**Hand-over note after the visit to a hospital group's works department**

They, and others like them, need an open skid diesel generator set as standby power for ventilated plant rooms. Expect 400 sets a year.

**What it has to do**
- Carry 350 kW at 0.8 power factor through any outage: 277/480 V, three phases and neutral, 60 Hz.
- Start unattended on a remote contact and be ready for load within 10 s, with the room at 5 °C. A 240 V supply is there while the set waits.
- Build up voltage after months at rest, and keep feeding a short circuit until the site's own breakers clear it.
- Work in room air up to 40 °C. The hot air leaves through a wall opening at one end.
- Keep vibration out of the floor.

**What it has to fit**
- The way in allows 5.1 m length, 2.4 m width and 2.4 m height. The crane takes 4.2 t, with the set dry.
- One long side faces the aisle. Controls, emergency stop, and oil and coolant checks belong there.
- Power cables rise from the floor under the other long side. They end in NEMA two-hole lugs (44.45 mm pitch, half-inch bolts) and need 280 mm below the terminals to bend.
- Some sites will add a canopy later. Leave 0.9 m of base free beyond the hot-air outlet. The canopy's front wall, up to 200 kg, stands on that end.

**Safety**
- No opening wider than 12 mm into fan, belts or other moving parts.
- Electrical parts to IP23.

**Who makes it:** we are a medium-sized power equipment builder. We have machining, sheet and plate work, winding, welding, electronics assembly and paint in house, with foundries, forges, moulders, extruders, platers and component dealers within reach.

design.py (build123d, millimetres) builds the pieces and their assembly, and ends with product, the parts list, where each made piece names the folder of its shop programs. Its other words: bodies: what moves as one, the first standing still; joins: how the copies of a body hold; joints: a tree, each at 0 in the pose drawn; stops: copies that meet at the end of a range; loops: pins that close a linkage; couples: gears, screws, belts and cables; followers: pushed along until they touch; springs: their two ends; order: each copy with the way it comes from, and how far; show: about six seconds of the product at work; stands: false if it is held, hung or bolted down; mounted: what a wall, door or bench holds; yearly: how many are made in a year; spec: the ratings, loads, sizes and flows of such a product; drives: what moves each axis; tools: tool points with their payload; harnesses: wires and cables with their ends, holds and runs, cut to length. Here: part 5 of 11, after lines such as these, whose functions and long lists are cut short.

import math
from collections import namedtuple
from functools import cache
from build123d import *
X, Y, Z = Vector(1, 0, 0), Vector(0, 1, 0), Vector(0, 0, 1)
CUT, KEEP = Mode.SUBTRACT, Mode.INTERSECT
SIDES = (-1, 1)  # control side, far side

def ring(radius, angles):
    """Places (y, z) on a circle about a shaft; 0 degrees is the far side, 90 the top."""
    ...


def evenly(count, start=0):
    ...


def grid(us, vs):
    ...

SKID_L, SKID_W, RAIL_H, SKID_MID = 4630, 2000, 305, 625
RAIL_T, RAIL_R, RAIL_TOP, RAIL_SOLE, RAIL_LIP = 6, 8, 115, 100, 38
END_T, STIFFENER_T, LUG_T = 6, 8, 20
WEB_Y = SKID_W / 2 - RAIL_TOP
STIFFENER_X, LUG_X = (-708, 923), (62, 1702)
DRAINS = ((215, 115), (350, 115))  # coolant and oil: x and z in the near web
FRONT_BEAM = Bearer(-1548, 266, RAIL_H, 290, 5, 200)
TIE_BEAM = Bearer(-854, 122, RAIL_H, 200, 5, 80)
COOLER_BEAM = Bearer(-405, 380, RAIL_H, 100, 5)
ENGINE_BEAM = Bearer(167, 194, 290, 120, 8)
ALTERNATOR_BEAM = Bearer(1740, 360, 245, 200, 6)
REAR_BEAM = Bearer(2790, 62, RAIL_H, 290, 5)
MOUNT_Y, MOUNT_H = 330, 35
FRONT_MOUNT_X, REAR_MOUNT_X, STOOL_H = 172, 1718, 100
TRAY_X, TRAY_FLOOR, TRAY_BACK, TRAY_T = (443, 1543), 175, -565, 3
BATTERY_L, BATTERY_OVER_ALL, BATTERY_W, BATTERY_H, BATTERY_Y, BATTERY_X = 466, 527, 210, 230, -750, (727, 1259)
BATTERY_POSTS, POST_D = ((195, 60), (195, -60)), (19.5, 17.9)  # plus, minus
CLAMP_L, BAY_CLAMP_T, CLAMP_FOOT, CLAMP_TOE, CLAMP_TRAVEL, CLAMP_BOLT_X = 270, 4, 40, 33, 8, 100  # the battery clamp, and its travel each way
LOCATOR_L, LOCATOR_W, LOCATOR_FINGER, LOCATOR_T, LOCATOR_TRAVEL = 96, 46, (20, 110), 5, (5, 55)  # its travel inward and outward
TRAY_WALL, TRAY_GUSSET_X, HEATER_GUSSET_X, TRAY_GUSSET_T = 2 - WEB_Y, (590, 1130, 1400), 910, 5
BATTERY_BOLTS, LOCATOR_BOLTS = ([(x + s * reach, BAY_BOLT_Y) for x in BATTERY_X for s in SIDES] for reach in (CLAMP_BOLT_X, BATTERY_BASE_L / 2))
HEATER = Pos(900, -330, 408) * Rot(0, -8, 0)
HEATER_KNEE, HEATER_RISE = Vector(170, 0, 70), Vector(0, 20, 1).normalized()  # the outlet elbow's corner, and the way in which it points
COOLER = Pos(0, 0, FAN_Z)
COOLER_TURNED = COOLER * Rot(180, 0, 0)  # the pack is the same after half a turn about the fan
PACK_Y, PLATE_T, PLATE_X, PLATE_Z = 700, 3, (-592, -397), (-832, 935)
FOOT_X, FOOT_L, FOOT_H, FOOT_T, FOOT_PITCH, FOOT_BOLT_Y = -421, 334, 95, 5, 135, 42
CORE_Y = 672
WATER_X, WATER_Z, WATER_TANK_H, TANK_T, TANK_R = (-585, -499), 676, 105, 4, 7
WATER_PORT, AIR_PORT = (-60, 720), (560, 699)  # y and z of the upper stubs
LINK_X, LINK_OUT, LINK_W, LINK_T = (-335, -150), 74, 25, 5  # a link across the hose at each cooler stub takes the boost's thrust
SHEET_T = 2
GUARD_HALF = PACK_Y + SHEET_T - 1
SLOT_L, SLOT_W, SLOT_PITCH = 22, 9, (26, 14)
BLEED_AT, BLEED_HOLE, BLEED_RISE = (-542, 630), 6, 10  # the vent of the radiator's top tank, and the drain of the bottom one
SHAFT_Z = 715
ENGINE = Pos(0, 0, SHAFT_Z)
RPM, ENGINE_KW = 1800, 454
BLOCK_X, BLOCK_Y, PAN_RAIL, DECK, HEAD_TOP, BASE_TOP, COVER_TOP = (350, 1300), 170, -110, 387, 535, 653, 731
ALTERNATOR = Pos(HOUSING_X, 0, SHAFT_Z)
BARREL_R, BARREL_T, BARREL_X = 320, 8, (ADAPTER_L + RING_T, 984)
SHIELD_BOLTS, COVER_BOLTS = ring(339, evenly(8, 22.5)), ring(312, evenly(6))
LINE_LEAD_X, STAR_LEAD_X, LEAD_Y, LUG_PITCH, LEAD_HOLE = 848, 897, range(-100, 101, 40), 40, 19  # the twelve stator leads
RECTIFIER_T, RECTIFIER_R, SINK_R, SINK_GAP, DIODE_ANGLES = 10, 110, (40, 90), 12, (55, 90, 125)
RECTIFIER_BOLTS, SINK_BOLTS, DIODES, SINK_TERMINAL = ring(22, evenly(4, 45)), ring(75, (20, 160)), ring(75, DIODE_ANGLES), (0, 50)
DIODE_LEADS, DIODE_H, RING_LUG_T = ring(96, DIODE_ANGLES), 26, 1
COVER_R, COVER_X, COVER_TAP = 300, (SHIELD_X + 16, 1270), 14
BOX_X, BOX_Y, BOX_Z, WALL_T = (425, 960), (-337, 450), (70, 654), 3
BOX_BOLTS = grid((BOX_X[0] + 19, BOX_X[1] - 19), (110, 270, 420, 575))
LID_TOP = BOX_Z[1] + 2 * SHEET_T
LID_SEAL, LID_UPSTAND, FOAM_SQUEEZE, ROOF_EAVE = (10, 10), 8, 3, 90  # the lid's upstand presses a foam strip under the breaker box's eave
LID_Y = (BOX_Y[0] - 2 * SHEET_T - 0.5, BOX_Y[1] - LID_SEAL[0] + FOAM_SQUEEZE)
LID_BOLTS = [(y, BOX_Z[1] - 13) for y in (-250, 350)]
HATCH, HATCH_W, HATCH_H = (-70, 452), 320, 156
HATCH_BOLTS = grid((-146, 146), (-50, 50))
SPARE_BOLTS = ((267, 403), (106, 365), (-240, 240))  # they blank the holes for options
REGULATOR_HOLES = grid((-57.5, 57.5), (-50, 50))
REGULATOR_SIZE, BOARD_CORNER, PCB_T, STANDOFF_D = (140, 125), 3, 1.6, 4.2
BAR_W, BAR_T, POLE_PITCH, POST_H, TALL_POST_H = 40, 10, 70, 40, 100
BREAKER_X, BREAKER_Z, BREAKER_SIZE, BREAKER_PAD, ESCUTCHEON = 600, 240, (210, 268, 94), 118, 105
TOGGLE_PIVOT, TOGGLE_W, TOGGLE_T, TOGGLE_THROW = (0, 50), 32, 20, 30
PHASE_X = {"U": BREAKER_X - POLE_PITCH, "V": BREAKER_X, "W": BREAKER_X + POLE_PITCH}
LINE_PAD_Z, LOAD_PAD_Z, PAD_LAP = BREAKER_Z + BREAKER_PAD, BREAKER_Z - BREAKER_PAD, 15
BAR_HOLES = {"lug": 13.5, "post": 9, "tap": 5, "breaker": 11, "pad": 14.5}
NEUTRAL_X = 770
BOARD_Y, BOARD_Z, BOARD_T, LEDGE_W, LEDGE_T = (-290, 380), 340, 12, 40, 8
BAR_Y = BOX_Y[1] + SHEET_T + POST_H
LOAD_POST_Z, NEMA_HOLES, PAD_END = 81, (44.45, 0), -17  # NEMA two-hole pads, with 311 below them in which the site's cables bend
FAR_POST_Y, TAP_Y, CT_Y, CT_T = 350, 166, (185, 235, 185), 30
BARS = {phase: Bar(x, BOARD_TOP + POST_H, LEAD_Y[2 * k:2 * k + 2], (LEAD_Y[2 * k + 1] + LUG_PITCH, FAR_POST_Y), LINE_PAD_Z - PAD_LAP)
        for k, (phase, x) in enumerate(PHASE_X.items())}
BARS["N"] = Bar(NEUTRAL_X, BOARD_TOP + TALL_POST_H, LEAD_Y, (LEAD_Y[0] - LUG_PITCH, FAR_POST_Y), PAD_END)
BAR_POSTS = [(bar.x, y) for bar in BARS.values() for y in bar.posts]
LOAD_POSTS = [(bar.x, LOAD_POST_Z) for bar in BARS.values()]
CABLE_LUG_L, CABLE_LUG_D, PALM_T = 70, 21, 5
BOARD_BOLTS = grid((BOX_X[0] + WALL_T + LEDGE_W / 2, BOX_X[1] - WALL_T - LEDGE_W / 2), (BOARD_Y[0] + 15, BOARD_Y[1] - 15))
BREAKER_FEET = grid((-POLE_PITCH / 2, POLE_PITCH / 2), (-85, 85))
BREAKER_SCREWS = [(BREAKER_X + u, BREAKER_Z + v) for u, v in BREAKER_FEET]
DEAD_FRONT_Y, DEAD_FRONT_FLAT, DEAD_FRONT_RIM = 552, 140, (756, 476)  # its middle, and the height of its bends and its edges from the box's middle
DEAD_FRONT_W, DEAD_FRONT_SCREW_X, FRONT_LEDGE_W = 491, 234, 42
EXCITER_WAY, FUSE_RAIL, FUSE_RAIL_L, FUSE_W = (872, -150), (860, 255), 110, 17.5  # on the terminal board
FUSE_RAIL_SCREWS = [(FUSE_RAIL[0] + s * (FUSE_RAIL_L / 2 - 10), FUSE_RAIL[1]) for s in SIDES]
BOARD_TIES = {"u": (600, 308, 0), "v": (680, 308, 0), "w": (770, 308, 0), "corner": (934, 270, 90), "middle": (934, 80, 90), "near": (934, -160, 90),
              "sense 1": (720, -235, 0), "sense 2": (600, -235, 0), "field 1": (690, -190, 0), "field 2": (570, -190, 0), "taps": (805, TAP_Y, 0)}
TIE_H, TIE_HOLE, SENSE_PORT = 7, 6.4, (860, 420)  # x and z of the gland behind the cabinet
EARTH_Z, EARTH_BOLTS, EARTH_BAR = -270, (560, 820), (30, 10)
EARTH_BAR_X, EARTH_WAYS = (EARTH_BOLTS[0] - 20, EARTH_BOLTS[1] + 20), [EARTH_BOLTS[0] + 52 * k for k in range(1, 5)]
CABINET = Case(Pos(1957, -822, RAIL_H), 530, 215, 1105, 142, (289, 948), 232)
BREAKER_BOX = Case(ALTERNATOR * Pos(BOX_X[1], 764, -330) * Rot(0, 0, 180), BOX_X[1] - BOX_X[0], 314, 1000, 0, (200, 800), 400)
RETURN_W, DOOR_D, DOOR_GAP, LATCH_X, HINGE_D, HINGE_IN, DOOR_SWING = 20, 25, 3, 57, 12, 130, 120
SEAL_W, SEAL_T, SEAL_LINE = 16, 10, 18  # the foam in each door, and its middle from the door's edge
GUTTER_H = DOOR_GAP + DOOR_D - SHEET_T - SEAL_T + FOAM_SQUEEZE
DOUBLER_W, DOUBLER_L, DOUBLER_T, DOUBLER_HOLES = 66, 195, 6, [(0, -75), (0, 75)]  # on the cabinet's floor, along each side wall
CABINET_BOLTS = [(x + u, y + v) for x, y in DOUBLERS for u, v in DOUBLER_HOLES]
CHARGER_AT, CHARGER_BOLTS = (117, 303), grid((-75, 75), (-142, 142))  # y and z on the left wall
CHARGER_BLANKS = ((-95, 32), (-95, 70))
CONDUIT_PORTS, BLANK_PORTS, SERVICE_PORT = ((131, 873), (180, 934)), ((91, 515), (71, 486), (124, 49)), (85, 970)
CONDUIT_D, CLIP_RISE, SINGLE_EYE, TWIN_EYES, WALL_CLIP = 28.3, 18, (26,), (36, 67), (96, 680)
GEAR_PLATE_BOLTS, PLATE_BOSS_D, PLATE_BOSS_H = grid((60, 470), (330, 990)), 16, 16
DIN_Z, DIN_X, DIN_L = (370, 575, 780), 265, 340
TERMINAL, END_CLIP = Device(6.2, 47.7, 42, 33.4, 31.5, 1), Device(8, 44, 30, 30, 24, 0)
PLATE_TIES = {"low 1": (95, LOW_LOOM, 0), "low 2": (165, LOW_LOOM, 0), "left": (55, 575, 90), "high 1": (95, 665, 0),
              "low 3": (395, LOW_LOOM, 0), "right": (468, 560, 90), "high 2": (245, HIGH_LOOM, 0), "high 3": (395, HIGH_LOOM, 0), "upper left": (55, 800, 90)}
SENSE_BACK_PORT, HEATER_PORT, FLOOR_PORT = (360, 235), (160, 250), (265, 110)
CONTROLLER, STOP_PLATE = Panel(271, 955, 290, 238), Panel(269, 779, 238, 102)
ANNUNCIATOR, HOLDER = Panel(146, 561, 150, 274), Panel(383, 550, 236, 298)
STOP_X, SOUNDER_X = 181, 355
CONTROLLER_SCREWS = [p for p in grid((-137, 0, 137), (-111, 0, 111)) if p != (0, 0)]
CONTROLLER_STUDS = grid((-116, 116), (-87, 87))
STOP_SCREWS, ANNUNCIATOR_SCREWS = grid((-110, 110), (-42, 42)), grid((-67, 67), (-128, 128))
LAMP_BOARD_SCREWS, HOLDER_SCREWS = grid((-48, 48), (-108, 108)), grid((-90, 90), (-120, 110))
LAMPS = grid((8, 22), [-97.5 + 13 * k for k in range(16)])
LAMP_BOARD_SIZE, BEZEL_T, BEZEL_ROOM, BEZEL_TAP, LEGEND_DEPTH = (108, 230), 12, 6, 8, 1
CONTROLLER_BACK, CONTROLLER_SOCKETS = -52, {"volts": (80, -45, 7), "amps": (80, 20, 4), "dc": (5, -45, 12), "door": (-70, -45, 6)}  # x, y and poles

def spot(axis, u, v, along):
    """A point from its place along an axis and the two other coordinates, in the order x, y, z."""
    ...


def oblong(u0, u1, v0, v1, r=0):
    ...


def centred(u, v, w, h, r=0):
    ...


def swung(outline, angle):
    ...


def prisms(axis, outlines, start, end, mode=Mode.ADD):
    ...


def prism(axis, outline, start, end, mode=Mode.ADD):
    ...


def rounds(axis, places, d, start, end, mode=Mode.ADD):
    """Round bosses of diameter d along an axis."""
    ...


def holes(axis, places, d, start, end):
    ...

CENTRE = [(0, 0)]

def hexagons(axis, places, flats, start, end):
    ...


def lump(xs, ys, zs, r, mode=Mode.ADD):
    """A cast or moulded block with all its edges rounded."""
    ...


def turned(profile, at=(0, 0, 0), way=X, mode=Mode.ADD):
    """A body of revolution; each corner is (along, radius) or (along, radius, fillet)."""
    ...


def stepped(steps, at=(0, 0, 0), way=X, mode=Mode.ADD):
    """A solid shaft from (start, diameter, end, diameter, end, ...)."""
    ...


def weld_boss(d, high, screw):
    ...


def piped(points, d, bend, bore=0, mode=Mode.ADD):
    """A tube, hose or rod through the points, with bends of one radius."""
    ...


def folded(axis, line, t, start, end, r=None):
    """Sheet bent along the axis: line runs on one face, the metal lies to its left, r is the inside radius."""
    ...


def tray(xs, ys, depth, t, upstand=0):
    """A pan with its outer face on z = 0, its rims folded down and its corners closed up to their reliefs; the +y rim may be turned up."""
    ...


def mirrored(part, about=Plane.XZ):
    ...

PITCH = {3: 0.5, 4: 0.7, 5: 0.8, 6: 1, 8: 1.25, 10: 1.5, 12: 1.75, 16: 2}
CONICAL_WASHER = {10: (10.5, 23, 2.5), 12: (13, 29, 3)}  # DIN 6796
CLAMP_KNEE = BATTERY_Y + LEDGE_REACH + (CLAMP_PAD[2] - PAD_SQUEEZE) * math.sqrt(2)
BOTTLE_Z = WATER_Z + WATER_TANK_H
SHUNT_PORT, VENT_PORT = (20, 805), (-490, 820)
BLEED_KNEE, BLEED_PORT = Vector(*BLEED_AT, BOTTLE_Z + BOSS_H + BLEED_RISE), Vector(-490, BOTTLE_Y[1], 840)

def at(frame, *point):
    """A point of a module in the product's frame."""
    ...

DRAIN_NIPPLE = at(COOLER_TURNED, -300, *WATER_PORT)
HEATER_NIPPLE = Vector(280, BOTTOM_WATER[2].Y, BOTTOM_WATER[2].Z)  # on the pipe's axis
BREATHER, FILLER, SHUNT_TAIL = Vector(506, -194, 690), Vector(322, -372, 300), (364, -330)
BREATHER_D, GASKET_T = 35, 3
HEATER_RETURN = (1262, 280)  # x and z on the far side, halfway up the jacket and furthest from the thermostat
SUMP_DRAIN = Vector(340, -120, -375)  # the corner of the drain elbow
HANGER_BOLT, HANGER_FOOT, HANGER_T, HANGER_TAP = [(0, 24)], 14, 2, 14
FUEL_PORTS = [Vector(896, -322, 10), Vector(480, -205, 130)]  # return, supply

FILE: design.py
def make_diode_heat_sink():
    """One is the bridge's plus, the other its minus."""
    with BuildPart() as sink:
        turned(oblong(0, RECTIFIER_T, *SINK_R))
        split(bisect_by=Plane.XY.offset(SINK_GAP))
        fillet(sink.edges().filter_by(Axis.X).group_by(Axis.Z)[0], 3)
        holes("X", SINK_BOLTS, 6.6, 0, RECTIFIER_T)
        holes("X", [*DIODES, SINK_TERMINAL], 6, 0, RECTIFIER_T)
    return sink.part


def make_surge_suppressor():
    """A varistor whose two straps lie under the heat sinks' bolts."""
    reach = SINK_BOLTS[0][1]
    with BuildPart() as varistor:
        prism("X", centred(0, 0, 15, 2 * reach + 15, 7), 0, RING_LUG_T)
        lump((-8, 6), (-14, 14), (2 - SINK_GAP, SINK_GAP - 2), 2)
        holes("X", [(0, s * reach) for s in SIDES], 6.6, 0, RING_LUG_T)
    return varistor.part


def make_rotating_diode():
    with BuildPart() as diode:
        stepped((-9, 6, 0, 13, 14, 4, DIODE_H), way=Z)
        hexagons("Z", CENTRE, 17, 0, 5)
    return diode.part


def make_rear_cover_drum():
    with BuildPart() as drum:
        turned(oblong(COVER_X[0] + WALL_T, COVER_X[1], COVER_R - SHEET_T, COVER_R))
    return drum.part


def make_rear_cover_flange():
    with BuildPart() as flange:
        turned(oblong(0, WALL_T, COVER_R - 8, 324))
        holes("X", COVER_BOLTS, 7, 0, WALL_T)
    return flange.part


def make_rear_cover_grille():
    """The air inlet."""
    with BuildPart() as grille:
        rounds("X", CENTRE, 2 * COVER_R, 0, SHEET_T)
        field = [(y, z) for y in range(-240, 241, 80) for z in range(-266, 267, 14) if math.hypot(abs(y) + 36, abs(z) + 5) < COVER_R - 12]
        prisms("X", [centred(y, z, 72, SLOT_W) for y, z in field], 0, SHEET_T, CUT)
    return grille.part


# ---------------------------------------------------------------- terminal box and bars, in the alternator's frame
def end_wall():
    """Straddles the barrel; x = 0 is its outer face, and its flanges point to +x."""
    y0, y1 = BOX_Y
    folded("Z", [(32, y1), (0, y1), (0, y0), (32, y0)], WALL_T, *BOX_Z)
    holes("X", CENTRE, 2 * BARREL_R, 0, WALL_T)
    holes("Y", [(x - BOX_X[0], z) for x, z in BOX_BOLTS[:4]], 6.6, y0, y1)
    holes("X", LID_BOLTS, 6, 0, WALL_T)


def make_terminal_box_front():
    with BuildPart() as wall:
        end_wall()
        prism("X", centred(*HATCH, HATCH_W - 56, HATCH_H - 18, 8), 0, WALL_T, CUT)
        holes("X", [*((HATCH[0] + u, HATCH[1] + v) for u, v in HATCH_BOLTS), *SPARE_BOLTS], 6, 0, WALL_T)
    return wall.part


def make_terminal_box_back():
    with BuildPart() as wall:
        end_wall()
    return mirrored(wall.part, Plane.YZ)


def make_terminal_box_side():
    y, (z0, z1) = BOX_Y[0] - SHEET_T, BOX_Z
    with BuildPart() as panel:
        folded("X", [(y, z1 - 3), (y, z0 - 5), (y + 23, z0 - 5)], SHEET_T, *BOX_X)
        holes("Y", BOX_BOLTS, 8, y, y + SHEET_T)
        holes("Y", [SENSE_PORT], 32.3, y, y + SHEET_T)
    return panel.part


def make_terminal_box_floor():
    with BuildPart() as plate:
        prism("Z", oblong(*BOX_X, BARREL_R - 6, BOX_Y[1]), -WALL_T, 0)
    return plate.part


def make_terminal_box_lid():
    """It slides in under the breaker box's eave; its upstand there keeps the water on it from the joint."""
    with BuildPart() as lid:
        tray((BOX_X[0] - SHEET_T, BOX_X[1] + SHEET_T), LID_Y, 28, SHEET_T, LID_UPSTAND)
        holes("X", [(y, z - LID_TOP) for y, z in LID_BOLTS], 8, BOX_X[0] - SHEET_T, BOX_X[1] + SHEET_T)
    return lid.part


def make_lid_seal():
    """On the breaker box's back, at its free thickness"""
    thick, high = LID_SEAL
    with BuildPart() as strip:
        prism("X", oblong(-thick, 0, -high, 0), *BOX_X)
    return strip.part


def make_regulator_plate():
    """z = 0 lies on the box, +z is outside."""
    with BuildPart() as plate:
        prism("Z", centred(0, 0, HATCH_W, HATCH_H, 5), 0, SHEET_T)
        holes("Z", HATCH_BOLTS, 7, 0, SHEET_T)
        holes("Z", REGULATOR_HOLES, STANDOFF_D, 0, SHEET_T)
    return plate.part


def make_regulator_board():
    with BuildPart() as board:
        prism("Z", centred(0, 0, *REGULATOR_SIZE, BOARD_CORNER), 0, PCB_T)
        holes("Z", REGULATOR_HOLES, 3.2, 0, PCB_T)
    return board.part


def make_board_ledge():
    with BuildPart() as ledge:
        prism("Z", oblong(-LEDGE_W / 2, LEDGE_W / 2, *BOARD_Y), -LEDGE_T, 0)
        holes("Z", [(0, y) for x, y in BOARD_BOLTS[:2]], 8, -LEDGE_T, 0)
    return ledge.part


def make_terminal_board():
    """Carries the bars, and braces the stator's leads where they rise through it."""
    with BuildPart() as board:
        prism("Z", oblong(BOX_X[0] + 8, BOX_X[1] - 8, *BOARD_Y, 6), 0, BOARD_T)
        holes("Z", BOARD_BOLTS + BAR_POSTS, 9, 0, BOARD_T)
        holes("Z", [*grid((LINE_LEAD_X, STAR_LEAD_X), LEAD_Y), EXCITER_WAY], LEAD_HOLE, 0, BOARD_T)
        holes("Z", [p[:2] for p in BOARD_TIES.values()], TIE_HOLE, 0, BOARD_T)
        holes("Z", FUSE_RAIL_SCREWS, 5.5, 0, BOARD_T)
    return board.part


def make_busbar_post(high):
    with BuildPart() as post:
        rounds("Z", CENTRE, 32, 0, high)
        prism("Z", ring(20, evenly(8)), 12, high - 12)
        for z in (0, high - 14):
            holes("Z", CENTRE, 8, z, z + 14)
    return post.part


def bar_start(bar):
    return min(*bar.lugs, *bar.posts) - LUG_PITCH / 2


def busbar(bar):
    """Runs across the terminal box and turns down in the breaker box; the lugs' holes are those of DIN 43673."""
    folded("X", [(bar_start(bar), bar.z), (BAR_Y, bar.z), (BAR_Y, bar.foot)], BAR_T, -BAR_W / 2, BAR_W / 2)
    for ys, use in ((bar.lugs, "lug"), (bar.posts, "post"), ([TAP_Y], "tap")):
        holes("Z", [(0, y) for y in ys], BAR_HOLES[use], bar.z, bar.z + BAR_T)


def load_pad():
    """The hole for the post, and a NEMA two-hole pad."""
    holes("Y", [(0, LOAD_POST_Z)], BAR_HOLES["post"], BAR_Y, BAR_Y + BAR_T)
    holes("Y", [(0, z) for z in NEMA_HOLES], BAR_HOLES["pad"], BAR_Y, BAR_Y + BAR_T)


def make_phase_bar(phase):
    with BuildPart() as bar:
        busbar(BARS[phase])
        holes("Y", [(0, LINE_PAD_Z)], BAR_HOLES["breaker"], BAR_Y, BAR_Y + BAR_T)
    return bar.part


def make_neutral_bar():
    """It is also the stator's star point."""
    with BuildPart() as bar:
        busbar(BARS["N"])
        load_pad()
    return bar.part


def make_load_bar():
    with BuildPart() as bar:
        prism("Y", oblong(-BAR_W / 2, BAR_W / 2, PAD_END, LOAD_PAD_Z + PAD_LAP), BAR_Y, BAR_Y + BAR_T)
        holes("Y", [(0, LOAD_PAD_Z)], BAR_HOLES["breaker"], BAR_Y, BAR_Y + BAR_T)
        load_pad()
    return bar.part


def make_earth_bar():
    wide, thick = EARTH_BAR
    with BuildPart() as bar:
        prism("Y", oblong(*EARTH_BAR_X, -wide / 2, wide / 2), 0, thick)
        holes("Y", [(x, 0) for x in EARTH_BOLTS], 10, 0, thick)
        holes("Y", [(x, 0) for x in EARTH_WAYS], 8, 0, thick)
    return bar.part


def make_cable_lug():
    """As crimped; its palm lies on z = 0, and the lead leaves along +x."""
    r = CABLE_LUG_D / 2
    with BuildPart() as lug:
        prism("Z", [(-16, -15, 8), (24, -15), (36, -6), (36, 6), (24, 15), (-16, 15, 8)], 0, PALM_T)
        turned([(22, 0), (22, 6), (34, r), (CABLE_LUG_L, r), (CABLE_LUG_L, 0)], (0, 0, r + 0.5))
        holes("Z", CENTRE, 13, 0, PALM_T)
    return lug.part


def make_conical_washer(d):
    """Pressed flat."""
    bore, outside, thick = CONICAL_WASHER[d]
    with BuildPart() as washer:
        turned(oblong(0, thick, bore / 2, outside / 2), way=Z)
    return washer.part


def make_current_transformer():
    with BuildPart() as case:
        prism("Y", centred(0, 8, 70, 89, 8), 0, CT_T)
        prism("Y", oblong(-20.25, 20.25, -5.5, 5), 0, CT_T, CUT)
        holes("Y", CENTRE, 32, 0, CT_T)
    return case.part


BREAKER_PADS = grid((-POLE_PITCH, 0, POLE_PITCH), (-BREAKER_PAD, BREAKER_PAD))
PAD_TOP, BREAKER_SEAT = POST_H - WALL_T, BREAKER_SIZE[2] - 8


def make_breaker_case():
    wide, high, deep = BREAKER_SIZE
    with BuildPart() as case:
        prism("Z", centred(0, 0, wide, high, 3), 0, deep)
        prisms("Z", [centred(x, y + math.copysign(4, y), 48, 44) for x, y in BREAKER_PADS], PAD_TOP - 10, deep, CUT)
        prisms("Z", [centred(x + u, BREAKER_PAD - 20, 6, 10) for x, _ in BREAKER_PADS[::2] for u in (-14, 0, 14)], 64, 86, CUT)  # arc vents
        holes("Z", BREAKER_FEET, 5.5, 0, deep)
        holes("Z", BREAKER_FEET, 10, BREAKER_SEAT, deep)
        holes("Z", BREAKER_PADS, 11, 15, PAD_TOP)
        prism("Z", centred(0, 0, ESCUTCHEON, ESCUTCHEON, 4), deep, deep + 9.5)
        reach = TOGGLE_T / 2 / math.cos(math.radians(TOGGLE_THROW / 2))
        side = [(reach + rise * math.tan(math.radians(TOGGLE_THROW / 2)), TOGGLE_PIVOT[1] + rise) for rise in (0, deep)]
        prism("X", side + [(-u, v) for u, v in side[::-1]], -TOGGLE_W / 2 - 0.2, TOGGLE_W / 2 + 0.2, CUT)
        holes("X", [TOGGLE_PIVOT], 2 * TOGGLE_T + 0.1, -TOGGLE_W / 2 - 0.2, TOGGLE_W / 2 + 0.2)
    return case.part


def make_breaker_toggle():
    """About its pivot; the breaker's own mechanism holds it on or off."""
    half = TOGGLE_T / 2
    with BuildPart() as toggle:
        rounds("X", CENTRE, 2 * TOGGLE_T, -TOGGLE_W / 2, TOGGLE_W / 2)
        prism("X", [(-half, 0), (half, 0), (half, 60), (half - 3, 100, 4), (3 - half, 100, 4), (-half, 60)], -TOGGLE_W / 2, TOGGLE_W / 2)
    return toggle.part


def make_breaker_pad():
    with BuildPart() as pad:
        prism("Z", centred(0, 0, 44, 32), PAD_TOP - 10, PAD_TOP)
        holes("Z", CENTRE, 10, PAD_TOP - 10, PAD_TOP)
    return pad.part


def make_breaker_barrier():
    with BuildPart() as plate:
        prism("Z", centred(0, 0, BREAKER_SIZE[0] + 24, BREAKER_SIZE[1] + 8, 5), 0, WALL_T)
        holes("Z", BREAKER_FEET, 5.5, 0, WALL_T)
    return plate.part


# The dead front's inner face, about the middle of the breaker box; it slopes out to the lips of roof and floor.
DEAD_FRONT_MID = Vector(sum(BOX_X) / 2, 0, BREAKER_BOX.at.position.Z - SHAFT_Z + BREAKER_BOX.h / 2)
DEAD_FRONT_LINE = [DEAD_FRONT_RIM, (DEAD_FRONT_Y, DEAD_FRONT_FLAT), (DEAD_FRONT_Y, -DEAD_FRONT_FLAT), (DEAD_FRONT_RIM[0], -DEAD_FRONT_RIM[1])]


def dead_front_seats(*sides):
    """The places of its screws, one in the middle of each panel's edge, with z pointing to the door."""
    corners = [Vector(0, *p) for p in DEAD_FRONT_LINE]
    return [Location(Plane((a + b) / 2 + X * (s * DEAD_FRONT_SCREW_X), X, X.cross(b - a))) for s in sides for a, b in zip(corners, corners[1:])]


def dead_front_holes(d, *sides):
    extrude([seat * Face(Wire.make_circle(d / 2)) for seat in dead_front_seats(*sides)], 2 * WALL_T, both=True, mode=CUT)


def make_dead_front():
    """Closes the box behind its door, over bars, lugs and cables."""
    with BuildPart() as plate:
        folded("X", DEAD_FRONT_LINE, SHEET_T, -DEAD_FRONT_W / 2, DEAD_FRONT_W / 2)
        prism("Y", centred(BREAKER_X - DEAD_FRONT_MID.X, BREAKER_Z - DEAD_FRONT_MID.Z, ESCUTCHEON + 4, ESCUTCHEON + 4, 5), DEAD_FRONT_Y, DEAD_FRONT_Y + SHEET_T, CUT)
        dead_front_holes(8, *SIDES)
    return plate.part


def make_dead_front_ledge():
    """Welded along a side wall, it carries the dead front and closes the gap beside it"""
    wall = BREAKER_BOX.w / 2 - SHEET_T
    with BuildPart() as ledge:
        folded("X", DEAD_FRONT_LINE[::-1], WALL_T, wall - FRONT_LEDGE_W, wall, 2 * SHEET_T)
        dead_front_holes(6, 1)
    return ledge.part

def make_tie_mount(pegged=True):
    """A saddle for a cable tie, with the loom along x; it is pushed into a hole, or stuck on."""
    with BuildPart() as mount:
        prism("Z", centred(0, 0, *((14, 14) if pegged else (25, 25)), 2), 0, 2)
        prism("Z", centred(0, 0, 12, 6), 2, TIE_H)
        prism("Y", oblong(-3, 3, 2, TIE_H - 2), -3, 3, CUT)
        if pegged:
            barbs = [p for k in range(5) for p in ((-0.5 - 1.5 * k, 2.4), (-0.5 - 1.5 * k, TIE_HOLE / 2 + 0.04), (-1.1 - 1.5 * k, TIE_HOLE / 2 + 0.04))]
            turned([(0, 0), (0, 2.4), *barbs, (-8, 2), (-8, 0)], way=Z)
    return mount.part


STUD_COLLAR = 3


def make_earth_stud():
    """A weld stud M6 with a collar for the lug."""
    with BuildPart() as stud:
        stepped((0, 14, STUD_COLLAR, 6, 15), way=Z)
    return stud.part


# ---------------------------------------------------------------- cabinet and breaker box
def shell(case):
    """Both sides and the back, with a return flange at each front edge."""
    w, d = case.w, case.d
    folded("Z", [(w - RETURN_W, 0), (w, 0), (w, d), (0, d), (0, 0), (RETURN_W, 0)], SHEET_T, SHEET_T, case.h - SHEET_T)


def end_plate(case, lip, eave=0):
    """A floor; upside down, a roof, which may stand out behind. Its lip stands between the return flanges."""
    folded("X", [(0, lip), (0, 0), (case.d, 0)], SHEET_T, RETURN_W + 0.3, case.w - RETURN_W - 0.3)
    prism("Z", oblong(0, case.w, 5, case.d + eave, 4), 0, SHEET_T)


def door(case):
    """Outer face on z = 0; y is the height above the case's floor."""
    tray((0, case.w), (case.sill, case.h), DOOR_D, SHEET_T)
    holes("Z", [(LATCH_X, z) for z in case.latches], 22.3, -SHEET_T, 0)


def on_panel(panel, places):
    return [(panel.x + u, panel.z + v) for u, v in places]


CHARGER_HOLES = [(CHARGER_AT[0] + u, CHARGER_AT[1] + v) for u, v in CHARGER_BOLTS]
SERVICE_SCREWS = grid((-22, 22), (-46, 46))


def make_cabinet_shell():
    with BuildPart() as case:
        shell(CABINET)
        holes("X", [*CHARGER_HOLES, WALL_CLIP], 6.6, 0, SHEET_T)
        holes("X", CONDUIT_PORTS, 32.3, 0, SHEET_T)
        holes("X", [*BLANK_PORTS, CHARGER_AT], 25, 0, SHEET_T)
        holes("X", [SERVICE_PORT], 30, 0, SHEET_T)
        holes("X", [(SERVICE_PORT[0] + u, SERVICE_PORT[1] + v) for u, v in SERVICE_SCREWS], 4, 0, SHEET_T)
        holes("X", grid((75, 170), (18, 95)), 7, 0, SHEET_T)
        prisms("X", [centred(y, 1075, 26, 8, 4) for y in (75, 135)], 0, SHEET_T, CUT)
        holes("Y", [HEATER_PORT, SENSE_BACK_PORT], 32.3, CABINET.d - SHEET_T, CABINET.d)
    return case.part


def make_cabinet_floor():
    with BuildPart() as plate:
        end_plate(CABINET, CABINET.sill + RETURN_W)
        holes("Z", CABINET_BOLTS, 12, 0, SHEET_T)
        holes("Z", [FLOOR_PORT], 32.3, 0, SHEET_T)
    return plate.part


def make_cabinet_doubler():
    """Takes the holding-down bolts' load into the side wall"""
    with BuildPart() as plate:
        prism("Z", centred(0, 0, DOUBLER_W, DOUBLER_L, 4), 0, DOUBLER_T)
        holes("Z", DOUBLER_HOLES, 12, 0, DOUBLER_T)
    return plate.part


def make_roof(case, eave=0):
    with BuildPart() as plate:
        end_plate(case, RETURN_W, eave)
    return plate.part


def make_cabinet_door():
    with BuildPart() as leaf:
        door(CABINET)
        for panel, (w, h), screws in ((CONTROLLER, (260, 208), CONTROLLER_SCREWS), (STOP_PLATE, (216, 62), STOP_SCREWS), (ANNUNCIATOR, (116, 238), ANNUNCIATOR_SCREWS)):
            prism("Z", centred(panel.x, panel.z, w, h, 4), -SHEET_T, 0, CUT)
            holes("Z", on_panel(panel, screws), 4, -SHEET_T, 0)
        holes("Z", on_panel(HOLDER, HOLDER_SCREWS), 4.5, -SHEET_T, 0)
    return leaf.part


def seal_outline(case, side):
    """The seal's outer (-1) or inner (1) edge."""
    inset = SEAL_LINE + side * SEAL_W / 2
    return oblong(inset, case.w - inset, case.sill + inset, case.h - inset, 4)


def make_door_seal(case):
    """Stuck inside the door, at its free thickness"""
    with BuildPart() as seal:
        prism("Y", seal_outline(case, -1), -SEAL_T, 0)
        prism("Y", seal_outline(case, 1), -SEAL_T, 0, CUT)
    return seal.part


def make_gutter(case):
    """Two of these make a collar, seal welded round the opening: it leads water off, and its edge presses the door's foam"""
    inset = SEAL_LINE - SHEET_T / 2
    with BuildPart() as strip:
        folded("Y", [(case.w - inset, case.h - inset), (inset, case.h - inset), (inset, case.sill + inset + SHEET_T)], SHEET_T, -GUTTER_H, 0)
    return strip.part


def in_breaker_box(places):
    """(x, z) of the alternator's frame as (x, z) of the breaker box."""
    return [(p.X, p.Z) for p in (at(BREAKER_BOX.at.inverse() * ALTERNATOR, x, 0, z) for x, z in places)]


def make_breaker_box_shell():
    back = (BREAKER_BOX.d - SHEET_T, BREAKER_BOX.d)
    with BuildPart() as case:
        shell(BREAKER_BOX)
        (x0, z0), (x1, z1) = in_breaker_box([(NEUTRAL_X + 50, BOARD_Z), (PHASE_X["U"] - 50, BARS["N"].z + 45)])
        prism("Y", oblong(x0, x1, z0, z1, 10), *back, CUT)
        holes("Y", in_breaker_box(BOX_BOLTS), 8, *back)
        holes("Y", in_breaker_box(BREAKER_SCREWS), 5.5, *back)
        holes("Y", in_breaker_box(LOAD_POSTS), 9, *back)
        holes("Y", in_breaker_box([(x, EARTH_Z) for x in EARTH_BOLTS]), 11, *back)
        prisms("X", [centred(y, z, 30, 8, 4) for y, z in grid((90, 220), (805, 875))], BREAKER_BOX.w - SHEET_T, BREAKER_BOX.w, CUT)
    return case.part


GLAND_PLATE_BOLTS = grid((60, BREAKER_BOX.w - 60), (70, 270))


def make_breaker_box_floor():
    with BuildPart() as plate:
        end_plate(BREAKER_BOX, RETURN_W)
        prism("Z", oblong(80, BREAKER_BOX.w - 80, 85, 290, 10), 0, SHEET_T, CUT)
        holes("Z", GLAND_PLATE_BOLTS, 6.6, 0, SHEET_T)
    return plate.part


def make_gland_plate():
    """Aluminium, so that no steel rings a single load cable; the installer drills it."""
    with BuildPart() as plate:
        prism("Z", oblong(45, BREAKER_BOX.w - 45, 55, 302, 6), -WALL_T, 0)
        holes("Z", GLAND_PLATE_BOLTS, 7, -WALL_T, 0)
    return plate.part


def make_breaker_door():
    with BuildPart() as leaf:
        door(BREAKER_BOX)
    return leaf.part


def make_hinge_pin_half():
    """About the pin; its flag is welded to the case's side."""
    with BuildPart() as half:
        stepped((-32, HINGE_D, 0, 7, 22), way=Z)
        prism("Z", oblong(-7, -4, 1, 26), -32, -1)
        prism("Z", swung(oblong(-4, 0, -12, -4), DOOR_SWING), -12, 0)  # the lug that stops the other flag
        prism("Z", swung(oblong(-4, 0, -12, -6.5), DOOR_SWING), 0, 12)
    return half.part


def make_hinge_socket_half():
    with BuildPart() as half:
        stepped((0, HINGE_D, 32), way=Z)
        prism("Z", oblong(-7, -4, -26, -1), 1, 32)
        holes("Z", CENTRE, 7.1, 0, 24)
    return half.part


def make_latch_housing():
    with BuildPart() as housing:
        turned([(-28, 7), (-28, 11), (0, 11), (0, 15), (6, 14, 2), (6, 7)], way=Z)
    return housing.part


LATCH_GRIP = DOOR_D + DOOR_GAP + SHEET_T


def make_latch_plug():
    with BuildPart() as plug:
        stepped((-LATCH_GRIP, 18, -28.1, 13.9, 6.1, 17, 9), way=Z)
        prism("Z", centred(0, 0, 2, 9), 3, 9, CUT)
    return plug.part


def make_latch_cam():
    """With the head of its screw; the ramps on its tongue draw the door onto its seal."""
    with BuildPart() as cam:
        prism("Z", oblong(12 - LATCH_X, 10, -9, 9, 5), -LATCH_GRIP - 4, -LATCH_GRIP)
        prisms("X", [[(s * 3, -LATCH_GRIP), (s * 9, -LATCH_GRIP), (s * 9, -LATCH_GRIP - FOAM_SQUEEZE)] for s in SIDES], -LATCH_X, -20, CUT)
        hexagons("Z", CENTRE, 10, -LATCH_GRIP - 8, -LATCH_GRIP - 4)
    return cam.part


def make_panel_nut(d):
    with BuildPart() as nut:
        hexagons("Z", CENTRE, d + 6, -SHEET_T - 6, -SHEET_T)
        holes("Z", CENTRE, d, -SHEET_T - 6, -SHEET_T)
    return nut.part


def make_controller_plate():
    with BuildPart() as plate:
        prism("Z", centred(0, 0, CONTROLLER.w, CONTROLLER.h, 5), 0, SHEET_T)
        prism("Z", centred(0, 0, 216, 160, 4), 0, SHEET_T, CUT)
        holes("Z", CONTROLLER_SCREWS + CONTROLLER_STUDS, 4.5, 0, SHEET_T)
    return plate.part


def make_set_controller():
    with BuildPart() as unit:
        prism("Z", centred(0, 0, 250, 192, 10), 0, 14)
        chamfer(unit.edges().group_by(Axis.Z)[-1], 3)
        prism("Z", centred(0, 0, 214, 158, 6), CONTROLLER_BACK, 0)
        prisms("Z", [centred(x, y, 5.08 * poles + 1, 16) for x, y, poles in CONTROLLER_SOCKETS.values()], CONTROLLER_BACK, CONTROLLER_BACK + 8, CUT)
        prism("Z", oblong(-105, 15, 5, 72, 3), 12, 14, CUT)  # display
        prisms("Z", [centred(x, -52, 30, 26, 4) for x in (-88, -50, -12, 26)] + [centred(x, -12, 22, 12, 3) for x in (-90, -60, -30, 0)], 14, 16)  # keys
        rounds("Z", [(78 + u, -35 + v) for u, v in CENTRE + ring(24, evenly(4))] + grid((48, 74, 100), (30, 60)), 15, 14, 16)
        holes("Z", CONTROLLER_STUDS, 4, 0, 10)
    return unit.part


def make_stop_plate():
    with BuildPart() as plate:
        prism("Z", centred(0, 0, STOP_PLATE.w, STOP_PLATE.h, 5), 0, SHEET_T)
        holes("Z", [(x - STOP_PLATE.x, 0) for x in (STOP_X, SOUNDER_X)], 22.3, 0, SHEET_T)  # for 22 mm devices
        holes("Z", STOP_SCREWS, 4.5, 0, SHEET_T)
    return plate.part


def make_stop_button_body():
    """With its yellow collar."""
    with BuildPart() as body:
        turned([(-13, 0), (-13, 11), (0, 11), (0, 31), (16, 31), (16, 28), (4, 28), (4, 14.75), (11, 14.75), (11, 9.15), (5, 9.15), (5, 0)], way=Z)
    return body.part


def make_stop_button_head():
    with BuildPart() as head:
        turned([(10, 0), (10, 9), (20, 9), (20, 20, 1.5), (39, 20, 9), (39, 0)], way=Z)
    return head.part


def make_stop_button_contacts():
    with BuildPart() as contacts:
        prism("Z", centred(0, 0, 29.5, 29.5, 2), -19, -13)
        prisms("Z", [centred(s * 5, 0, 9.7, 38) for s in SIDES], -47, -19)
        prisms("Z", [centred(x, y, 4.5, 12) for x, y in grid((-5, 5), (-19, 19))], -41, -36.5, CUT)
    return contacts.part


def make_sounder():
    with BuildPart() as body:
        turned([(-42, 0), (-42, 11), (0, 11), (0, 20), (14, 18, 3), (14, 9), (10, 8), (10, 0)], way=Z)
    return body.part


def make_annunciator_bezel():
    with BuildPart() as bezel:
        prism("Z", centred(0, 0, ANNUNCIATOR.w, ANNUNCIATOR.h, 6), 0, BEZEL_T)
        prisms("Z", [centred(-28, z, 52, 9, 2.5) for _, z in LAMPS[:16]], BEZEL_T - LEGEND_DEPTH, BEZEL_T, CUT)  # seats for the legends
        prism("Z", centred(0, 0, 84, 216, 8), 0, BEZEL_ROOM, CUT)  # room for the lamps
        holes("Z", LAMPS, 5.5, 0, BEZEL_T)
        holes("Z", ANNUNCIATOR_SCREWS, 4.5, 0, BEZEL_T)
        holes("Z", LAMP_BOARD_SCREWS, 3, 0, BEZEL_TAP)
    return bezel.part


def make_annunciator_board():
    with BuildPart() as board:
        prism("Z", centred(0, 0, *LAMP_BOARD_SIZE, BOARD_CORNER), 0, PCB_T)
        holes("Z", LAMP_BOARD_SCREWS, 3.2, 0, PCB_T)
    return board.part


def make_document_holder():
    half, top = HOLDER.w / 2, HOLDER.h / 2
    with BuildPart() as holder:
        prism("X", [(-top, 0), (top, 0), (top, 26), (50, 40), (-top, 40, 6)], 3 - half, half - 3)
        prism("X", [(52, 20), (top, 4), (top + 2, 32, 6), (52, 50, 3)], -half, half)  # flap
        prism("X", oblong(6 - top, 90, 10, 30), 8 - half, half - 8, CUT)
        holes("Z", HOLDER_SCREWS, 4, 0, 10)
    return holder.part


def make_battery_charger():
    with BuildPart() as case:
        lump((-96, 96), (-129, 129), (0, 157), 4)
        prism("Z", centred(0, 0, 192, 310, 5), 0, SHEET_T)
        prism("Z", centred(0, 0, 196, 262, 5), 147, 158)  # lid
        prism("Z", centred(0, 62, 62, 50, 3), 158, 163)  # ammeter
        holes("X", CHARGER_BLANKS, 25, 88, 96)
        holes("Z", CHARGER_BOLTS, 7, 0, SHEET_T)
    return case.part


def make_service_socket():
    with BuildPart() as socket:
        prism("Z", centred(0, 0, 62, 112, 5), 0, SHEET_T)
        stepped((-20, 28, 0, 30, 12), way=Z)
        holes("Z", SERVICE_SCREWS, 4.5, 0, SHEET_T)
    return socket.part


def make_conduit_gland():
    """M32 x 1.5."""
    with BuildPart() as gland:
        stepped((-12, 32, 0, 36, 20), way=Z)
        hexagons("Z", CENTRE, 38, 0, 7)
        holes("Z", CENTRE, 26, -12, 20)
    return gland.part


def make_conduit_clip(eyes):
    """Its foot and screw are at the origin; the conduits run along x, at these y."""
    with BuildPart() as clip:
        prism("Z", oblong(-8, 8, -9, eyes[-1] + 6, 3), 0, 3)
        for y in eyes:
            rounds("X", [(y, CLIP_RISE)], CONDUIT_D + 5, -8, 8)
        holes("X", [(y, CLIP_RISE) for y in eyes], CONDUIT_D, -8, 8)
        holes("Z", CENTRE, 6.6, 0, 3)
    return clip.part


def make_blanking_plug():
    with BuildPart() as plug:
        stepped((-6, 25, 0, 31, 3), way=Z)
    return plug.part


def make_charger_bush():
    """Lines the hole through which the charger's leads enter the cabinet"""
    with BuildPart() as bush:
        turned([(-SHEET_T, 10), (-SHEET_T, 12.5), (0, 12.5), (0, 15), (3, 15, 1), (3, 10, 1)], way=Z)
    return bush.part


def make_battery_fuse():
    """A sealed holder with a lead at each end, on a tab for one screw."""
    with BuildPart() as holder:
        lump((-22, 22), (12, 44), (0, 18), 3)
        prism("Z", oblong(-9, 9, -9, 16, 4), 0, 3)
        holes("Z", CENTRE, 6.6, 0, 3)
    return holder.part


def make_gear_plate_boss():
    with BuildPart() as boss:
        weld_boss(PLATE_BOSS_D, PLATE_BOSS_H, 6)
    return boss.part


RAIL_SCREWS = grid([DIN_X + s * (DIN_L / 2 - 10) for s in SIDES], DIN_Z)


def make_gear_plate():
    """Front face on z = 0."""
    with BuildPart() as plate:
        prism("Z", oblong(40, CABINET.w - 40, 310, 1010, 6), -SHEET_T, 0)
        holes("Z", GEAR_PLATE_BOLTS, 7, -SHEET_T, 0)
        holes("Z", RAIL_SCREWS, 5, -SHEET_T, 0)
        holes("Z", [p[:2] for p in PLATE_TIES.values()], TIE_HOLE, -SHEET_T, 0)
    return plate.part


def make_din_rail(length):
    """35 x 7.5."""
    with BuildPart() as rail:
        half = [(13.5, 0), (13.5, 6.5), (17.5, 6.5), (17.5, 7.5), (12.5, 7.5), (12.5, 1)]
        prism("X", half + [(-y, z) for y, z in half[::-1]], -length / 2, length / 2)
        holes("Z", [(s * (length / 2 - 10), 0) for s in SIDES], 5.3, 0, 1)
    return rail.part


def clamps(size, side):
    """The mouths of a rail device's clamps on its upper (1) or lower (-1) side, from the left."""
    return [Vector(size.w * ((k + 0.5) / size.clamps - 0.5), side * size.h / 2, 0.55 * size.shoulder + 5.5) for k in range(size.clamps)]


def make_rail_device(size):
    with BuildPart() as case:
        prism("Z", centred(0, 0, size.w, size.h), 0, size.shoulder + 5.5)
        prism("Z", centred(0, 0, size.w, size.nose), 0, size.deep + 5.5)
        prism("Z", centred(0, 0, size.w, 32), 0, 5.5, CUT)
        prism("Z", centred(0, 0, size.w, 35.2), 4.3, 5.5, CUT)
        for mouth in clamps(size, 1) + clamps(size, -1):
            prism("Z", centred(mouth.X, mouth.Y, 0.65 * size.w / size.clamps, 16), mouth.Z - 4, mouth.Z + 4, CUT)
        if size == TERMINAL:
            holes("Z", CENTRE, 3, size.deep - 13, size.deep + 5.5)  # for a bridge
    return case.part


def make_terminal_bridge(poles):
    with BuildPart() as bridge:
        prism("Z", oblong(-2.5, TERMINAL.w * (poles - 1) + 2.5, -2, 2), TERMINAL.deep + 5.5, TERMINAL.deep + 8)
        rounds("Z", [(TERMINAL.w * k, 0) for k in range(poles)], 3, TERMINAL.deep - 12, TERMINAL.deep + 6)
    return bridge.part


# ---------------------------------------------------------------- small hoses, in the product's frame
NIPPLE_D, NIPPLE_L, NIPPLE_BORE = 12, 34, 8


def make_nipple(d, bore):
    with BuildPart() as nipple:
        weld_boss(d, NIPPLE_L, bore)
    return nipple.part


def to_rail(side, k):
    """The last two points of a hose that ends on a fitting in a rail's web."""
    x, z = DRAINS[k]
    return [(x if side < 0 else 2 * SKID_MID - x, side * y, z) for y in (WEB_Y - 110, WEB_Y - 8)]


def make_fuel_union():
    """A hose end for the line from the site's tank; its tail points to -z."""
    with BuildPart() as union:
        stepped((-14, 12, 0, 21, 26, 14, 34), way=Z)
        hexagons("Z", CENTRE, 22, 34, 52)
        holes("Z", CENTRE, 8, -14, 52)
    return union.part


HOSE_GRIP = 0.95  # a push-on hose's bore as a share of its tail
FUEL_INLET = Vector(46, -630, 522), Vector(16, -635, 490)
Hose = namedtuple("Hose", "d bore bend way ends")
HOSES = {
    "Shunt hose": Hose(24, 16, 75, [at(COOLER, -375, *SHUNT_PORT), at(COOLER, -325, *SHUNT_PORT), (-150, SHUNT_PORT[0], 1880), (60, SHUNT_PORT[0], 1790), (190, -140, 1668), (264, -300, 1620),
                                   (264, -305, 1300), (*SHUNT_TAIL, 1150), at(ENGINE, *SHUNT_TAIL, 50)], ("Shunt tail-1", "Gear case-1")),
    "Vent hose": Hose(13, 8, 40, [at(COOLER, -376, *VENT_PORT), at(COOLER, -332, *VENT_PORT), (-275, -490, 1855), (-149, -470, 1795), (-10, -380, 1778), (136, -250, 1724), (330, -112, 1640),
                                  (330, -102, 1420), (330, -102, 1358)], ("Vent tail-1", "Thermostat housing-1")),
    "Radiator vent hose": Hose(13, 8, 40, [at(COOLER, p) for p in (BLEED_KNEE - Y * 10, BLEED_KNEE - Y * 50, BLEED_PORT + Y * 40, BLEED_PORT + Y * 2)], ("Vent elbow-1", "Vent tail-2")),
    "Fuel return hose": Hose(20, 12, 60, [at(ENGINE, FUEL_PORTS[0] + Z * 25), at(ENGINE, FUEL_PORTS[0] - Z * 90), (835, -415, 514), (735, -525, 400), (720, -525, 115), (900, 300, 115), to_rail(1, 1)[1]],
                             ("Fuel filter-1", "Drain fitting-4")),
    "Fuel supply hose": Hose(18, 12, 60, [at(ENGINE, FUEL_PORTS[1] + Z * 18), at(ENGINE, FUEL_PORTS[1] - Z * 150), (350, -388, 672), (246, -492, 648), (89, -603, 558), *FUEL_INLET],
                             ("Water separator-1", "Fuel union-1")),
    "Oil drain hose": Hose(20, 12, 60, [at(ENGINE, SUMP_DRAIN - Y * 22), at(ENGINE, SUMP_DRAIN - Y * 180), (408, -480, 321), (505, -535, 280), (505, -535, 130), *to_rail(-1, 1)], ("Oil sump-1", "Drain fitting-2")),
    "Coolant drain hose": Hose(20, 12, 60, [DRAIN_NIPPLE - Y * 42, DRAIN_NIPPLE - Y * 110, (-165, -380, 430), (-165, -480, 340), (-195, -640, 115), *to_rail(-1, 0)], ("Drain nipple-1", "Drain fitting-1")),
    # The heater draws from the bottom water pipe; its outlet hose rises all the way to the block
    "Heater outlet hose": Hose(24, 16, 75, [*(at(HEATER, HEATER_KNEE + HEATER_RISE * s) for s in (30, 720)), *(at(ENGINE, spot("Y", *HEATER_RETURN, y)) for y in (390, BLOCK_Y + 6))],
                               ("Coolant heater-1", "Engine block-1")),
    "Heater inlet hose": Hose(24, 16, 75, [at(HEATER, -168, 0, -42), at(HEATER, -168, 0, -146), HEATER_NIPPLE - Z * 195, HEATER_NIPPLE - Z * 42], ("Coolant heater-1", "Heater nipple-1")),
}


def make_hose(name):
    size = HOSES[name]
    with BuildPart() as hose:
        piped(size.way, size.d, size.bend, HOSE_GRIP * size.bore)
    return hose.part


def make_hose_hanger(d):
    """A P-clip that keeps the heater's outlet hose from sagging; the hose runs along x"""
    with BuildPart() as hanger:
        rounds("X", CENTRE, d + 5, -8, 8)
        prism("Z", oblong(-7.5, 7.5, 2, HANGER_BOLT[0][1] + 9), HANGER_FOOT - HANGER_T, HANGER_FOOT)
        holes("X", CENTRE, d, -8, 8)
        holes("Z", HANGER_BOLT, 6.6, 0, HANGER_FOOT)
    return hanger.part


def make_breather_hose():
    """Ribbed; it hangs from the valve cover, open below. In the engine's frame."""
    way = [BREATHER + Z * 18, BREATHER - Z * 25, Vector(566, -250, 313), (640, -247, 190), (681, -242, -52), (745, -242, -385)]
    ribs = [p for s in range(20, 330, 12) for p in ((s, 16), (s + 3, 21), (s + 6, 21), (s + 9, 16))]
    with BuildPart() as hose:
        piped(way, BREATHER_D, 70, 28)
        turned([(20, 15), *ribs, (ribs[-1][0], 15)], way[1], way[2] - way[1])
    return hose.part


# ---------------------------------------------------------------- the pieces and their places
PIECES, PLACES = {}, {}
BLACK, YELLOW, GREY = "#1b1e23 paint", "#d39a3a paint", "#a9acb0 paint"
S235, DC01, A356, COPPER = "mild steel S235", "steel DC01", "aluminium A356", "copper ETP"
CORE_STEEL, WINDING, FOAM = "electrical steel M400-50A", "copper winding", "foam"
ENGINE_NAME = f"diesel engine, 6 in line, 12.5 L, turbocharged, {ENGINE_KW} kW at {RPM} rpm, 24 V start"
HERE = Pos()


def made(name, material, finish, *places):
    PIECES[name], PLACES[name] = {"folder": name.lower().replace(" ", "_"), "material": material, "finish": finish}, list(places)


def bought(name, sold_as, material, finish, grams, *places, **more):
    PIECES[name], PLACES[name] = {"bought": sold_as, "material": material, "finish": finish, "grams": grams, **more}, list(places)


def standard(name, sold_as, *places):
    PIECES[name], PLACES[name] = {"bought": sold_as}, list(places)


def engine_part(name, kg, *places, material="cast iron", finish=YELLOW, **more):
    bought(name, ENGINE_NAME, material, finish, round(1000 * kg), *(ENGINE * p for p in places or [HERE]), **more)


def thread(d, start, end, male=False, pitch=None):
    return {"male": male, "d": d, "pitch": pitch or PITCH[d], "from": list(start), "to": list(end)}


def tapped(axis, places, d, start, end):
    return [thread(d, spot(axis, *p, start), spot(axis, *p, end)) for p in places]


def every(*names):
    return [f"{name}-{k + 1}" for name in names for k in range(len(PLACES[name]))]


def place_of(copy):
    name, _, number = copy.rpartition("-")
    return PLACES[name][int(number) - 1]


def placed(name, part):
    return [place * part for place in PLACES[name]]


def facing(point, way, across=None):
    """A place whose z points that way."""
    return Location(Plane(point, x_dir=across, z_dir=way))


def and_flipped(place, t):
    """A flat piece's place on one side, and the place of the same piece turned over on the other."""
    plane, other = Plane(place), lambda v: Vector(v.X, -v.Y, v.Z)
    return place, facing(other(plane.origin + plane.z_dir * t), -other(plane.z_dir), other(plane.x_dir))


def on_rails(xs):
    return [Pos(x, s * WEB_Y, 0) * Rot(0, 0, 90 + 90 * s) for s in SIDES for x in xs]


def round_shaft(angles, place=HERE):
    return [ALTERNATOR * Rot(a, 0, 0) * place for a in angles]


# skid
made("Side rail", S235, BLACK, *on_rails([SKID_MID]))
made("Rail stiffener", S235, BLACK, *on_rails(STIFFENER_X))
made("Lifting lug", S235, BLACK, *on_rails(LUG_X))
made("Rail end plate", S235, BLACK, *on_rails([SKID_MID + s * (SKID_L - END_T) / 2 for s in SIDES]))
BEAMS = {"Front beam": FRONT_BEAM, "Tie beam": TIE_BEAM, "Cooler beam": COOLER_BEAM, "Engine beam": ENGINE_BEAM, "Alternator beam": ALTERNATOR_BEAM, "Rear beam": REAR_BEAM}
for label, bearer in BEAMS.items():
    made(label, S235, BLACK, Pos(bearer.x, 0, bearer.top))
FRONT_MOUNTS = [Pos(FRONT_MOUNT_X, s * MOUNT_Y, ENGINE_BEAM.top) for s in SIDES]
REAR_MOUNTS = [Pos(REAR_MOUNT_X, s * MOUNT_Y, ALTERNATOR_BEAM.top + STOOL_H) for s in SIDES]
BATTERIES = [Pos(x, BATTERY_Y, TRAY_FLOOR) * Rot(0, 0, 180 * k) for k, x in enumerate(BATTERY_X)]
made("Mount stool", S235, BLACK, *REAR_MOUNTS)
made("Cabinet shelf", S235, BLACK, Pos(0, 0, RAIL_H))
made("Battery tray", S235, BLACK, HERE)
made("Tray gusset", S235, BLACK, *(Pos(x, 0, 0) for x in TRAY_GUSSET_X))
made("Heater gusset", S235, BLACK, Pos(HEATER_GUSSET_X, 0, 0))
made("Battery hook", S235, BLACK, Pos(sum(TRAY_X) / 2, TRAY_WALL + TRAY_T, TRAY_FLOOR))
made("Battery locator", S235, BLACK, *(facing((*p, TRAY_FLOOR + LOCATOR_T * (s < 0)), Z * s, X * s) for p, s in zip(LOCATOR_BOLTS, 2 * SIDES)))
made("Battery clamp", S235, BLACK, *(Pos(x, CLAMP_KNEE, TRAY_FLOOR) for x in BATTERY_X))
made("Heater bracket", S235, BLACK, HERE)
bought("Rubber mount", "anti-vibration mount 150 x 35, M16, 40 Shore, 300 kg", "steel", "dark grey paint", 2400, *FRONT_MOUNTS, threads=tapped("Z", CENTRE, 16, MOUNT_H, 5))
bought("Rear rubber mount", "anti-vibration mount 170 x 35, M16, 70 Shore, 1600 kg", "steel", "dark grey paint", 3100, *REAR_MOUNTS, threads=tapped("Z", CENTRE, 16, MOUNT_H, 5))
bought("Clamp pad", "self-adhesive rubber strip 15 x 3, 60 Shore, cut to length", "rubber EPDM", "black rubber", 13, *(p * Rot(-45, 0, 0) * Pos(0, -CLAMP_TOE, 0) for p in PLACES["Battery clamp"]))
bought("Battery", "lead-acid starter battery 12 V 150 Ah, group 4D", "PP", "black plastic", 44000, *BATTERIES)
for label, colour, post, headings in (("Plus", "red", BATTERY_POSTS[0], (180, 0)), ("Minus", "black", BATTERY_POSTS[1], (0, -90))):
    bought(f"{label} clamp", f"battery post clamp, {label.lower()}, with boot, for 70 mm2", "brass", f"{colour} plastic", 110,
           *(battery * Pos(*post, BATTERY_H) * Rot(0, 0, a) for battery, a in zip(BATTERIES, headings)))
bought("Coolant heater", "coolant heater 240 V 2700 W with thermostat and thermal cut-out", "stainless steel 304", "#43464a paint", 3200, HEATER)
bought("Drain fitting", "bulkhead hose fitting M20 x 1.5 with plug", "steel", "zinc steel", 90,
       *(rail * facing((x - SKID_MID, -RAIL_T, z), -Y) for rail in PLACES["Side rail"] for x, z in DRAINS), threads=[thread(20, (0, 0, 0), (0, 0, -12), True, 1.5)])

# cooling pack
PACK = (COOLER, COOLER_TURNED)
LINKS = [p * facing((0, AIR_PORT[0] + LINK_OUT, AIR_PORT[1]), Y, X) for p in PACK]
BLEED_BOSSES = [p * Pos(*BLEED_AT, BOTTLE_Z) for p in PACK]
GUARD_MIDDLES = [s * (1 + GUARD_HALF / 2) for s in SIDES]
made("Near side plate", S235, BLACK, COOLER)
made("Far side plate", S235, BLACK, COOLER)
made("Radiator foot", S235, BLACK, *(Pos(FOOT_X, s * (PACK_Y + FOOT_T), RAIL_H) * Rot(0, 0, 90 + 90 * s) for s in SIDES))
bought("Radiator core", "brazed aluminium radiator core 1344 x 1352 x 86, 160 kW", "aluminium 3003-H14", "dark grey paint", 82000, COOLER)
bought("Charge cooler core", "brazed aluminium charge-air core 1344 x 1180 x 90, 75 kW", "aluminium 3003-H14", "dark grey paint", 68000, COOLER)
made("Radiator tank", "aluminium 6063-T6", "aluminium", *PACK)
made("Radiator tank end", "aluminium 6061-T6", "aluminium", *(p * Pos(sum(WATER_X) / 2, s * CORE_Y, 0) * Rot(0, 0, 90 + 90 * s) for p in PACK for s in SIDES))
made("Radiator stub", "aluminium 6061-T6", "aluminium", *(p * Pos(WATER_X[1], *WATER_PORT) for p in PACK))
